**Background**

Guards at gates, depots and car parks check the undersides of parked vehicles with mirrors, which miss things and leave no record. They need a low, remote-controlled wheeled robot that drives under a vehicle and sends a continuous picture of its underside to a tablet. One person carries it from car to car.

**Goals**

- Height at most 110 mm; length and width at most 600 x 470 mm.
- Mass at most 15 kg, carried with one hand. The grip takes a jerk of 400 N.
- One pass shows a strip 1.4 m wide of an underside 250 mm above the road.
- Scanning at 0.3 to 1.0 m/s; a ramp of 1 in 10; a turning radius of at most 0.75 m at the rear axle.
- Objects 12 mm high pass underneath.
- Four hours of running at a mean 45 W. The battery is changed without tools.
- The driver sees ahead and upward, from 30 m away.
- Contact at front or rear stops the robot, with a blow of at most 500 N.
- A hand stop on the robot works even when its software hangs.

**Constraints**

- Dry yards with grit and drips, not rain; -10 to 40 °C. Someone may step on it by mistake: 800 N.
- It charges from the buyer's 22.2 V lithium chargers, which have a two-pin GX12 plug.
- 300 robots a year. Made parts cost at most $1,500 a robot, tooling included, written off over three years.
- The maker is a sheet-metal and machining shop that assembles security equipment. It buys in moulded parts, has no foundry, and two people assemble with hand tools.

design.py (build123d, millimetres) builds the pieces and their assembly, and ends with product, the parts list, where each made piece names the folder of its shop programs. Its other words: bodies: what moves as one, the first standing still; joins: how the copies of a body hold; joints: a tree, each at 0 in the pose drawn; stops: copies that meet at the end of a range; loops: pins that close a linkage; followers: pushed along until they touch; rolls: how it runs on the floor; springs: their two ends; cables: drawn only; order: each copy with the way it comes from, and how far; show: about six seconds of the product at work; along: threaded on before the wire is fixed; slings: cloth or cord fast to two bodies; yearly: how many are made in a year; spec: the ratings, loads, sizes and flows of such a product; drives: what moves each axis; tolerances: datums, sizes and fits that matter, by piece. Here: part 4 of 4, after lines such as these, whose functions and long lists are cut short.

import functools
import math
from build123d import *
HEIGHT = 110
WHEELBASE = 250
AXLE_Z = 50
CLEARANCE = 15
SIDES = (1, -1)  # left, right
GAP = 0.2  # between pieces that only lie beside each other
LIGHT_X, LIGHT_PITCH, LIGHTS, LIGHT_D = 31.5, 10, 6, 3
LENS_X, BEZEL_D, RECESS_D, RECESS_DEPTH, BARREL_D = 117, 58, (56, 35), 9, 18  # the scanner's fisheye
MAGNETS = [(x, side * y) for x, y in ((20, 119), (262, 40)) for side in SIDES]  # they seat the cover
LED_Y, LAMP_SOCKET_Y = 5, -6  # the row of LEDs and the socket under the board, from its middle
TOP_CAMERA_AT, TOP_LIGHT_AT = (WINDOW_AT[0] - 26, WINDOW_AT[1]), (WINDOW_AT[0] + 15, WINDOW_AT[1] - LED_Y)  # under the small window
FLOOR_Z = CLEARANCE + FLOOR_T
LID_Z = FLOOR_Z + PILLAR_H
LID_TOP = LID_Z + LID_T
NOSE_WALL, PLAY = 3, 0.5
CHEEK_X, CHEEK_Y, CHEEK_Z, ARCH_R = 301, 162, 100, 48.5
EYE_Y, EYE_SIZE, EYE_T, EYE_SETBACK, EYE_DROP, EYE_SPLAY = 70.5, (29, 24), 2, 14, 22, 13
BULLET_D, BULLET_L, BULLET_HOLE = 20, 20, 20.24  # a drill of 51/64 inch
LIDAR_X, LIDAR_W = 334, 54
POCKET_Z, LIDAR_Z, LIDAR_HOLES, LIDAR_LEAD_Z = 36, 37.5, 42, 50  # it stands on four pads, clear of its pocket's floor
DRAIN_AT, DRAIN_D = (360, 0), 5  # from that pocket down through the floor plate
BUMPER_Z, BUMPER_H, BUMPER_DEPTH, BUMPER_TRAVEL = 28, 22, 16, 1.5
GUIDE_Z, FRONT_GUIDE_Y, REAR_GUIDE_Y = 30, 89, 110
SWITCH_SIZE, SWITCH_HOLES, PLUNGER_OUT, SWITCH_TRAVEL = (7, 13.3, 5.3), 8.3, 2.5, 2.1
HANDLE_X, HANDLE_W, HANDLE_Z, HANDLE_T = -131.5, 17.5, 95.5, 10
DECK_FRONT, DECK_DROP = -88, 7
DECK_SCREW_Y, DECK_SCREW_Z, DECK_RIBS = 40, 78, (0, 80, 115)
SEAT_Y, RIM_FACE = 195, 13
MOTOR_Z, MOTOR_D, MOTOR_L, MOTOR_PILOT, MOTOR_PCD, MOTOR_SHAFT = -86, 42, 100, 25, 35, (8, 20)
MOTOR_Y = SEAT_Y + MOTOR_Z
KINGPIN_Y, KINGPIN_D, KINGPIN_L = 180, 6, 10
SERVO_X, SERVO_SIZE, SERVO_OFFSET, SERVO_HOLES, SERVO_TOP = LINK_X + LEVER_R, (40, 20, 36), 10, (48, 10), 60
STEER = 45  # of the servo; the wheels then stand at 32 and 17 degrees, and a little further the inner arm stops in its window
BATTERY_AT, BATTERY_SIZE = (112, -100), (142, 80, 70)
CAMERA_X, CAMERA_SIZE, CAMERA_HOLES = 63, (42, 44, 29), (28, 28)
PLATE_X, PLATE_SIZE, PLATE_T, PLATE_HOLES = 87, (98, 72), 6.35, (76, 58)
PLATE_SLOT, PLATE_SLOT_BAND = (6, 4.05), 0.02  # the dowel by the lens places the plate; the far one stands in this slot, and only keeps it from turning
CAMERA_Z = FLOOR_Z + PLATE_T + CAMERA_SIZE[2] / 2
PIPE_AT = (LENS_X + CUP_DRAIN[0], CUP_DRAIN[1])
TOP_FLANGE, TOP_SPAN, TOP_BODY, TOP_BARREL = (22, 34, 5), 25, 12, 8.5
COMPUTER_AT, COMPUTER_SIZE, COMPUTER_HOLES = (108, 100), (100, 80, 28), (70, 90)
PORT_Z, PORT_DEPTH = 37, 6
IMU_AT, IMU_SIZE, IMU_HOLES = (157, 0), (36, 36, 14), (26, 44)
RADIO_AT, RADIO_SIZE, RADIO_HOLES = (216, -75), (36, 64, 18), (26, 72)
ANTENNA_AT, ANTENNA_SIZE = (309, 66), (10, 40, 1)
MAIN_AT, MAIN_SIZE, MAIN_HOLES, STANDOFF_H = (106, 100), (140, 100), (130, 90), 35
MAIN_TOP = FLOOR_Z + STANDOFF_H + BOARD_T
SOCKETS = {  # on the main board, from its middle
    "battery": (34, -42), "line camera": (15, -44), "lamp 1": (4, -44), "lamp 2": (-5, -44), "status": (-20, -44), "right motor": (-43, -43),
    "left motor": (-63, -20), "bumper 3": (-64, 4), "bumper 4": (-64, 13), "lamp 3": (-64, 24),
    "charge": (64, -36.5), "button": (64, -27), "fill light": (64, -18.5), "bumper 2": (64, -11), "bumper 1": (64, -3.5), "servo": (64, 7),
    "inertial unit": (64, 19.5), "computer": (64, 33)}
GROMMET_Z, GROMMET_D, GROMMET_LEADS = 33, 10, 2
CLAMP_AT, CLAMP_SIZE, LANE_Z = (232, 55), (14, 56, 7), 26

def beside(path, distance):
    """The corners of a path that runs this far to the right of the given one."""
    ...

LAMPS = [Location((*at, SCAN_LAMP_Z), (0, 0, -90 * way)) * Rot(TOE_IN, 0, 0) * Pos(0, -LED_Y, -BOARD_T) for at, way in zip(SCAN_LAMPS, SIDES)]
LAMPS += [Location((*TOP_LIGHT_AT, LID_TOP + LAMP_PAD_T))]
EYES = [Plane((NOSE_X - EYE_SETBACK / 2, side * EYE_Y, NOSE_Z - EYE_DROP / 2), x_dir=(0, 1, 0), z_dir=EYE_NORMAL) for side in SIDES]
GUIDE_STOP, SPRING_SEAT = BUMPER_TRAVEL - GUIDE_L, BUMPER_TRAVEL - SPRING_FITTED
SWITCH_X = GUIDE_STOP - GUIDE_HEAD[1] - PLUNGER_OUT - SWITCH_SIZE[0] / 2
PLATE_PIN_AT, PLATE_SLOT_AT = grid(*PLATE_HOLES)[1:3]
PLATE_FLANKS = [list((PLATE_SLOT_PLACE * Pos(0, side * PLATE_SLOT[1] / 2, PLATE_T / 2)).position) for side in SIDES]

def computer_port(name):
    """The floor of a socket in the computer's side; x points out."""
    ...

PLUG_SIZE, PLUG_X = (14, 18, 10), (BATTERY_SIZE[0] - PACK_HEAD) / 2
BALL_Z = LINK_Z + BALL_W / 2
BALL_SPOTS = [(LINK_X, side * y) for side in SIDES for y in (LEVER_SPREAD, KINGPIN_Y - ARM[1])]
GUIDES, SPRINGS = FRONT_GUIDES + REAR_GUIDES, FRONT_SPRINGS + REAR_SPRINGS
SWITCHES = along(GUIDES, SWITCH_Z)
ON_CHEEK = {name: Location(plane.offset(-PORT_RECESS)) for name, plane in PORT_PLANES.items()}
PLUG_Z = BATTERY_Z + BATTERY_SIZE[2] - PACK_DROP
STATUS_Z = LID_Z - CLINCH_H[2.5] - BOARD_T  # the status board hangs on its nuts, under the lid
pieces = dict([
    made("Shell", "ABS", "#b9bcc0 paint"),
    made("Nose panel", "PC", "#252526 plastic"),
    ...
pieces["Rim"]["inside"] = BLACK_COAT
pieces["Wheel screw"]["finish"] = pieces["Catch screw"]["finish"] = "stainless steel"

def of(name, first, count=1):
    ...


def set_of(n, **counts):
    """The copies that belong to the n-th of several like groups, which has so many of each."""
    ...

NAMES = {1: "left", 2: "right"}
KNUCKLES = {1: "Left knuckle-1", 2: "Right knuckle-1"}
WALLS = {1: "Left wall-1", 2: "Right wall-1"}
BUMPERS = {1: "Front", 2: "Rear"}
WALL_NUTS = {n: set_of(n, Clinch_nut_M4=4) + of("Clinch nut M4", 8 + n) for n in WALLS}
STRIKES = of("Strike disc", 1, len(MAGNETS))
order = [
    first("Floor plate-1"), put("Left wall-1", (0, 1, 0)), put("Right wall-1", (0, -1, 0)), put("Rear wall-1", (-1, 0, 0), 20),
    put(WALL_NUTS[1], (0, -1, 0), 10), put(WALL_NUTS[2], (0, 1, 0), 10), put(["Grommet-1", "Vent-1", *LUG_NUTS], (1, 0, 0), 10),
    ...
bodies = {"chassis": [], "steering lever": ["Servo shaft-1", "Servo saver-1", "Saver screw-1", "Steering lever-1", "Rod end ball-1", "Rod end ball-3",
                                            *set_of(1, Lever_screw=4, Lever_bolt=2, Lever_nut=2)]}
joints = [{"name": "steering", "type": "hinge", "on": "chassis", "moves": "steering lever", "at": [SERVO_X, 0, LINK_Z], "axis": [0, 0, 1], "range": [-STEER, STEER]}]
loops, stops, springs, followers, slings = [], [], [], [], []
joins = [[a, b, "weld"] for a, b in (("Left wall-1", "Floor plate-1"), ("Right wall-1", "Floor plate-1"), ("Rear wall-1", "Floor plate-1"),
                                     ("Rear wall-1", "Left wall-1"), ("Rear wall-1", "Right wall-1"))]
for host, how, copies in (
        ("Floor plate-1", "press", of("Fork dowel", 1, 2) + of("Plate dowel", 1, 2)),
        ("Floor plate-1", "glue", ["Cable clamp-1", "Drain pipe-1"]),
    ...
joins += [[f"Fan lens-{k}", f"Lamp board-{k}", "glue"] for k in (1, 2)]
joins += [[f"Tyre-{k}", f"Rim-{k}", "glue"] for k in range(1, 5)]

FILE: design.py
joins += [[strike, magnet, "magnet"] for strike, magnet in zip(STRIKES, of("Pot magnet", 1, len(MAGNETS)))]

for n, side in enumerate(SIDES, 1):
    name, end, hub = NAMES[n], BUMPERS[n], [0, side * SEAT_Y, AXLE_Z]
    bumper, housing_name = f"{end.lower()} bumper", ("Nose housing-1", "Tail housing-1")[n - 1]
    bodies |= {
        f"{name} rear wheel": set_of(n, Rear_axle=1, Motor_shaft=1, Coupling=1, Set_screw=2, Rear_spacer=2, Rear_bearing_inner_ring=2,
                                     Rim=1, Tyre=1, Hub_washer=1, Wheel_screw=1),
        f"{name} knuckle": [KNUCKLES[n], f"Rod end ball-{2 * n}", f"Ball screw-{n}", *set_of(n, Kingpin=2, Front_bearing_outer_ring=2, Front_distance_ring=1, Front_circlip=1)],
        f"{name} front wheel": set_of(n, Front_axle=1, Front_bearing_inner_ring=2, Front_spacer=1, Axle_washer=1, Axle_screw=1)
                               + set_of(n + 2, Rim=1, Tyre=1, Hub_washer=1, Wheel_screw=1),
        f"{name} tie rod": set_of(n, Tie_rod=1, Rod_end=2, Rod_nut=2),
        bumper: [f"{end} carrier-1", f"{end} pad-1", *set_of(n, Bumper_guide=2)],
    }
    joints += [
        {"name": f"{name} drive", "type": "hinge", "on": "chassis", "moves": f"{name} rear wheel", "at": hub, "axis": [0, 1, 0]},
        {"name": f"{name} kingpin", "type": "hinge", "on": "chassis", "moves": f"{name} knuckle", "at": [WHEELBASE, side * KINGPIN_Y, AXLE_Z], "axis": [0, 0, 1]},
        {"name": f"{name} hub", "type": "hinge", "on": f"{name} knuckle", "moves": f"{name} front wheel", "at": [WHEELBASE, *hub[1:]], "axis": [0, 1, 0]},
        {"name": f"{name} rod end", "type": "hinge", "on": "steering lever", "moves": f"{name} tie rod", "at": [*BALL_SPOTS[2 * n - 2], BALL_Z], "axis": [0, 0, 1]},
        # Pushed at one end, a bumper tilts about its other guide and trips the near switch
        {"name": bumper, "type": "slide", "on": "chassis", "moves": bumper, "at": list(GUIDES[2 * n - 2].position), "axis": [-side, 0, 0], "range": [0, BUMPER_TRAVEL]},
    ]
    loops.append({"between": [f"{name} tie rod", f"{name} knuckle"], "at": [*BALL_SPOTS[2 * n - 1], BALL_Z], "axis": [0, 0, 1]})
    stops += [{"joint": bumper, "at": 0, "between": [f"Bumper guide-{2 * n}", housing_name]},
              {"joint": bumper, "at": BUMPER_TRAVEL, "between": [f"{end} carrier-1", housing_name]}]
    joins += [[copy, WALLS[n], "press"] for copy in WALL_NUTS[n]] + [[f"Skirt barb-{n}", f"Catch screw-{n}", "snap"]]
    joins += [[f"Lip seal-{n}", f"Bearing housing-{n}", "press"], [f"{end} pad-1", f"{end} carrier-1", "glue"], [f"Rod boot-{n}", WALLS[n], "glue"]]
    slings.append([f"Rod boot-{n}", "chassis", f"{name} tie rod"])  # a rubber bellows that folds between wall and rod, and never comes taut
    slings.append([f"Guide boot-{n}", "chassis", "front bumper"])  # likewise
    for k in (2 * n - 1, 2 * n):
        joins.append([f"Kingpin bush-{k}", f"Steering fork-{n}", "press"])
        seat, carried = (list((SPRINGS[k - 1] * Pos(x, 0, 0)).position) for x in (SPRING_SEAT, BUMPER_TRAVEL))
        bodies[f"switch {k}"] = [f"Switch plunger-{k}"]
        joints.append({"name": f"switch {k}", "type": "slide", "on": "chassis", "moves": f"switch {k}", "at": list((SWITCHES[k - 1] * Pos(SWITCH_X, 0, 0)).position),
                       "axis": [-side, 0, 0], "range": [0, SWITCH_TRAVEL]})
        followers.append({"joint": f"switch {k}", "between": [f"Switch plunger-{k}", f"Bumper guide-{k}"], "toward": -1})
        springs.append({"copy": f"Bumper spring-{k}", "from": ["chassis", seat], "to": [bumper, carried]})


def cable(d, *corners, finish="black rubber"):
    """A cable on the chassis through these corners, each rounded to over three diameters."""
    corners = [Vector(corner) for corner in corners]
    ways = [(b - a).normalized() for a, b in zip(corners, corners[1:])]
    through = [(corners[0], ways[0])]
    for corner, before, after in zip(corners[1:], ways, ways[1:]):
        reach = 3.3 * d * math.tan(math.radians(before.get_angle(after)) / 2)
        through += [(corner - before * reach, before), (corner + after * reach, after)]
    through.append((corners[-1], ways[-1]))
    return {"d": d, "finish": finish, "through": [["chassis", [round(v, 2) for v in point], [round(v, 3) for v in way]] for point, way in through]}


def socket(name, high, aside=0):
    """A cable's last two corners, down into its socket on the main board."""
    x, y = (a + b for a, b in zip(MAIN_AT, SOCKETS[name]))
    return (x + aside, y, high), (x + aside, y, MAIN_TOP)


def lane(x, y, z, leave):
    """Corners from in front of the servo, along the floor under the left tie rod and through the clamp."""
    return (x, y, z), (CLAMP_AT[0] + 12, y, LANE_Z), (leave, y, LANE_Z)


def riser(name, x=191, z=LANE_Z):
    """Corners up to a socket on the main board's front edge."""
    y = MAIN_AT[1] + SOCKETS[name][1]
    return (x, y, z), (x, y, 84), *socket(name, 84)


def port(name, reach=48):
    """A cable's last two corners, into its socket in the computer."""
    return [(Pos(*COMPUTER_AT, FLOOR_Z) * computer_port(name) * Pos(run, 0, 0)).position for run in (reach, 0)]


def behind(place, *depths):
    return [(place * Pos(0, 0, -depth)).position for depth in depths]


def switch_lead(k, reach):
    return [(SWITCHES[k - 1] * Pos(SWITCH_X - SWITCH_SIZE[0] / 2 - run, 0, 0)).position for run in (0, reach)]


def lamp_lead(k):
    return behind(LAMPS[k - 1] * Pos(0, LAMP_SOCKET_Y, 0), 0, 14)


MOTOR_TOP, ENCODER_Y = AXLE_Z + MOTOR_D / 2, MOTOR_Y - MOTOR_L + 8
CAMERA_PLUG_X, RADIO_FRONT = CAMERA_X - CAMERA_SIZE[0] / 2 - 6, RADIO_AT[0] + RADIO_SIZE[0] / 2
LEAD_Z, MOTOR_LEAD_Z = PLUG_Z + PLUG_SIZE[2] / 2, 94  # both leads run straight through their plugs' height before they bend
BATTERY_SOCKET = socket("battery", LEAD_Z)[0][:2]
LEAD_PATH = [(BATTERY_AT[0] + PLUG_X + PLUG_SIZE[0] / 2, BATTERY_AT[1]), (194, BATTERY_AT[1]), (194, 84), (BATTERY_SOCKET[0], 84), BATTERY_SOCKET]
EYE_BACK = EYE_T + GAP + BULLET_L
TOP_LEAD = (TOP_CAMERA_AT[0], TOP_CAMERA_AT[1] - BARREL_D / 2, LID_Z - TOP_FLANGE[2] - TOP_BODY / 2)
# Rails, all made on the main board from the battery (22.2 V, 2 A mean, 12 A peak, 15 A fuse, soft power switch):
#   22.2 V, 2 x 3.6 A   two DRV8874 bridges of 6 A; each feeds one drive motor, whose encoder comes back in the same six-core lead
#   12 V, 3 A           2.2 A: computer (and through it the radio, and by USB the lidar and the front and top cameras) and line camera
#   12 V, 3 A           1.3 A: two scan lamps, top light and fill light (MOSFET switches)
#   7.4 V, 3 A          steering servo, with its pulse and its position signal; this converter runs only while the stop latch is set
#   5 V, 1 A            encoders, inertial unit, status lights, sounder
#   3.3 V, 0.1 A        controller, stop latch, stop loops
# Stop circuit: each bumper's two switches are closed in a loop; if it opens, NAND gates short both motors against that way of travel.
# The right motor faces the other way, so its socket has motor and encoder crossed.
# The power button is also the stop button. Its break contact closes a loop: a press, a broken lead or a loose plug clears the stop latch,
# which brakes both motors and switches the servo's supply off. Only a timer sets the latch, once, 8 s after switching on.
# The controller reads latch and loops through 100k and can drive none of them. Pull-downs brake the motors while it is in reset.
# The button's make contact closes the power switch. After a press of 3 s the controller shuts the computer down and opens it; after 8 s a second timer does.
# Within 0.3 m of an obstacle, and always in reverse, the robot creeps at 0.15 m/s: the pads then keep a blow under 400 N.
# What lies under the lidar's plane can be met at full speed, with about 2 kN; the front carrier then presses the nose's wall onto the floor plate's edge.
# The charge socket reaches the battery through a fuse and a diode of its own. Only leads that may be swapped have like plugs.
# The leads of what the lid carries hang in loops, so that it lifts far enough to unplug them.
cables = [
    *(cable(3, *((*at, LEAD_Z) for at in beside(LEAD_PATH, -pole)), socket("battery", LEAD_Z, pole)[1], finish=finish)
      for pole, finish in ((2.5, "red rubber"), (-2.5, "black rubber"))),
    cable(4.5, (0, ENCODER_Y, MOTOR_TOP), (0, ENCODER_Y, MOTOR_LEAD_Z), *socket("left motor", MOTOR_LEAD_Z)),
    cable(4.5, (0, -ENCODER_Y, MOTOR_TOP), (0, -ENCODER_Y, 87), (30, 20, 87), *socket("right motor", MOTOR_LEAD_Z)),
    cable(3, *behind(ON_CHEEK["socket"], 15, 45), (265, -118, LANE_Z), (273, -30, LANE_Z), *lane(273, 33, LANE_Z, 206), *riser("charge"), finish="red rubber"),
    cable(2.5, *behind(ON_CHEEK["button"], 15, 36), (277, -90, LANE_Z), *lane(277, 37, LANE_Z, 208), *riser("button")),
    cable(2.5, *behind(Location(EYES[1]), EYE_BACK, EYE_BACK + 17), (274, -EYE_Y, 31), *lane(274, 41, 31, 210), *riser("fill light")),
    cable(2, *switch_lead(2, 22), (277, -FRONT_GUIDE_Y, 36), *lane(277, 45, 36, 212), *riser("bumper 2")),
    cable(2, *switch_lead(1, 30), *lane(270, 73, LANE_Z, 212), *riser("bumper 1")),
    cable(3, (255, SERVO_SIZE[1] / 2, 46), *lane(255, 77.5, 46, 217), *riser("servo")),
    cable(3.5, (RADIO_FRONT, -50, 36), (273, -50, 41), *lane(273, 54, 41, 220), *port("radio"), finish="blue rubber"),
    cable(3, (LIDAR_X - LIDAR_W / 2, 0, LIDAR_LEAD_Z), (289, 0, LIDAR_LEAD_Z), (293, 30, 46), *lane(293, 60, 45, 220), *port("lidar")),
    cable(3, *behind(Location(EYES[0]), EYE_BACK, EYE_BACK + 17), *lane(275, 63.5, 28, 221), *port("front camera")),
    *(cable(2, *switch_lead(k, 15), (-83, y, GROMMET_Z), (-36, y, GROMMET_Z), (-36, y, z), (-36, 50, z), *socket(f"bumper {k}", z))
      for k, y, z in ((3, GROMMET_LEADS, 78), (4, -GROMMET_LEADS, 81))),
    cable(3, port("supply")[1], *riser("computer", z=PORT_Z)),
    cable(2.5, (IMU_AT[0] + 10, 8, FLOOR_Z + IMU_SIZE[2]), (IMU_AT[0] + 10, 8, 53), (187, 30, 53), *riser("inertial unit", 187, 53)),
    cable(3, (CAMERA_PLUG_X, 14, CAMERA_Z + 7), (CAMERA_PLUG_X, 30, CAMERA_Z + 7), (130, 30, CAMERA_Z + 7), (130, 30, 78), *socket("line camera", 78)),
    cable(4, (CAMERA_PLUG_X, 14, CAMERA_Z - 7), (CAMERA_PLUG_X, 34, CAMERA_Z - 7), *port("line camera", 32), finish="blue rubber"),
    cable(3, TOP_LEAD, (TOP_LEAD[0], 68, TOP_LEAD[2]), (29, 68, TOP_LEAD[2]), *port("top camera", 35)),
    *(cable(1.4, (RADIO_FRONT, y, 37), (250, y, 37), (x, y, 56), *rise, (ANTENNA_AT[0], end, 78), (ANTENNA_AT[0], end, CHEEK_Z - NOSE_WALL - ANTENNA_SIZE[2]))
      for x, y, end, rise in ((292, -56, 62, [(292, 62, 56), (292, 62, 78)]), (288, -62, -62, [(288, -62, 78)]))),
    cable(3, (LIGHT_X, 0, STATUS_Z), (LIGHT_X, 0, 63), (55, 10, 63), (55, 10, 84), *socket("status", 84)),
    cable(2, *lamp_lead(1), (160, 0, 62), (148, 18, 62), (148, 18, 81), (106, 26, 81), *socket("lamp 1", 81)),
    cable(2, *lamp_lead(2), (74, 0, 62), (90, 16, 62), (90, 16, 84), *socket("lamp 2", 84)),
    cable(2, *lamp_lead(3), (-10, 96, 86), (-10, 124, 86), *socket("lamp 3", 86)),
]

product = {
    "name": "Under-vehicle inspection robot",
    "yearly": 300,
    "pieces": pieces,
    "bodies": bodies,
    "joins": joins,
    "joints": joints,
    "loops": loops,
    "stops": stops,
    "springs": springs,
    "followers": followers,
    "slings": slings,
    "cables": cables,
    "drives": [
        # The controller caps the wheels at 1.1 m/s; the bridges' current limit sets the peak.
        *({"joint": f"{NAMES[n]} drive", "by": [f"Drive motor-{n}", f"Motor shaft-{n}"], "rated": 1.0, "peak": 1.9, "speed": 1300} for n in NAMES),
        # The servo saver sets the steering's peak.
        {"joint": "steering", "by": ["Steering servo-1", "Servo shaft-1"], "rated": 1.5, "peak": 3, "speed": 300},
    ],
    "rolls": {"along": [1, 0, 0], "wheels": [["left drive", "Tyre-1"], ["right drive", "Tyre-2"], ["left hub", "Tyre-3"], ["right hub", "Tyre-4"]]},
    "order": order,
    # The camera plate is measured from its underside, its dowel's hole and one flank of its slot.
    "tolerances": {"Camera plate": {"datums": [[0, 0, 0], [*PLATE_PIN_AT, PLATE_T / 2], PLATE_FLANKS[0]],
                                    "features": [{"at": PLATE_FLANKS[1], "place": PLATE_SLOT_BAND}]}},
    "show": [
        {"move": {"steering": STEER}, "seconds": 0.6}, {"move": {"steering": -STEER}, "seconds": 0.9}, {"move": {"steering": 0}, "seconds": 0.5},
        {"light": True, "seconds": 0.4}, {"move": {"roll": 600}, "seconds": 1.8, "steady": True},
        {"move": {"front bumper": BUMPER_TRAVEL}, "seconds": 0.2}, {"move": {"front bumper": 0, "roll": 0}, "seconds": 1.8},
    ],
    "spec": {"grams": 15000, "size": [None, None, HEIGHT], "volts": 22.2, "watts": 45, "run_hours": 4,
             "flows": [{"of": "water", "bar": 0.01, "in": [*PIPE_AT, LID_TOP + 0.5], "out": [*PIPE_AT, CLEARANCE + 1], "bore": DRAIN_D}],  # the recess's drain
             "loads": [{"on": "Handle-1", "newtons": 400, "way": [-1, 0, 0], "at": [HANDLE_X + HANDLE_W / 2, 0, HANDLE_Z - HANDLE_T / 2]},
                       {"on": "Rear deck-1", "newtons": 400, "way": [-1, 0, 0], "at": [DECK_FRONT, 30, DECK_SCREW_Z]}]},
}
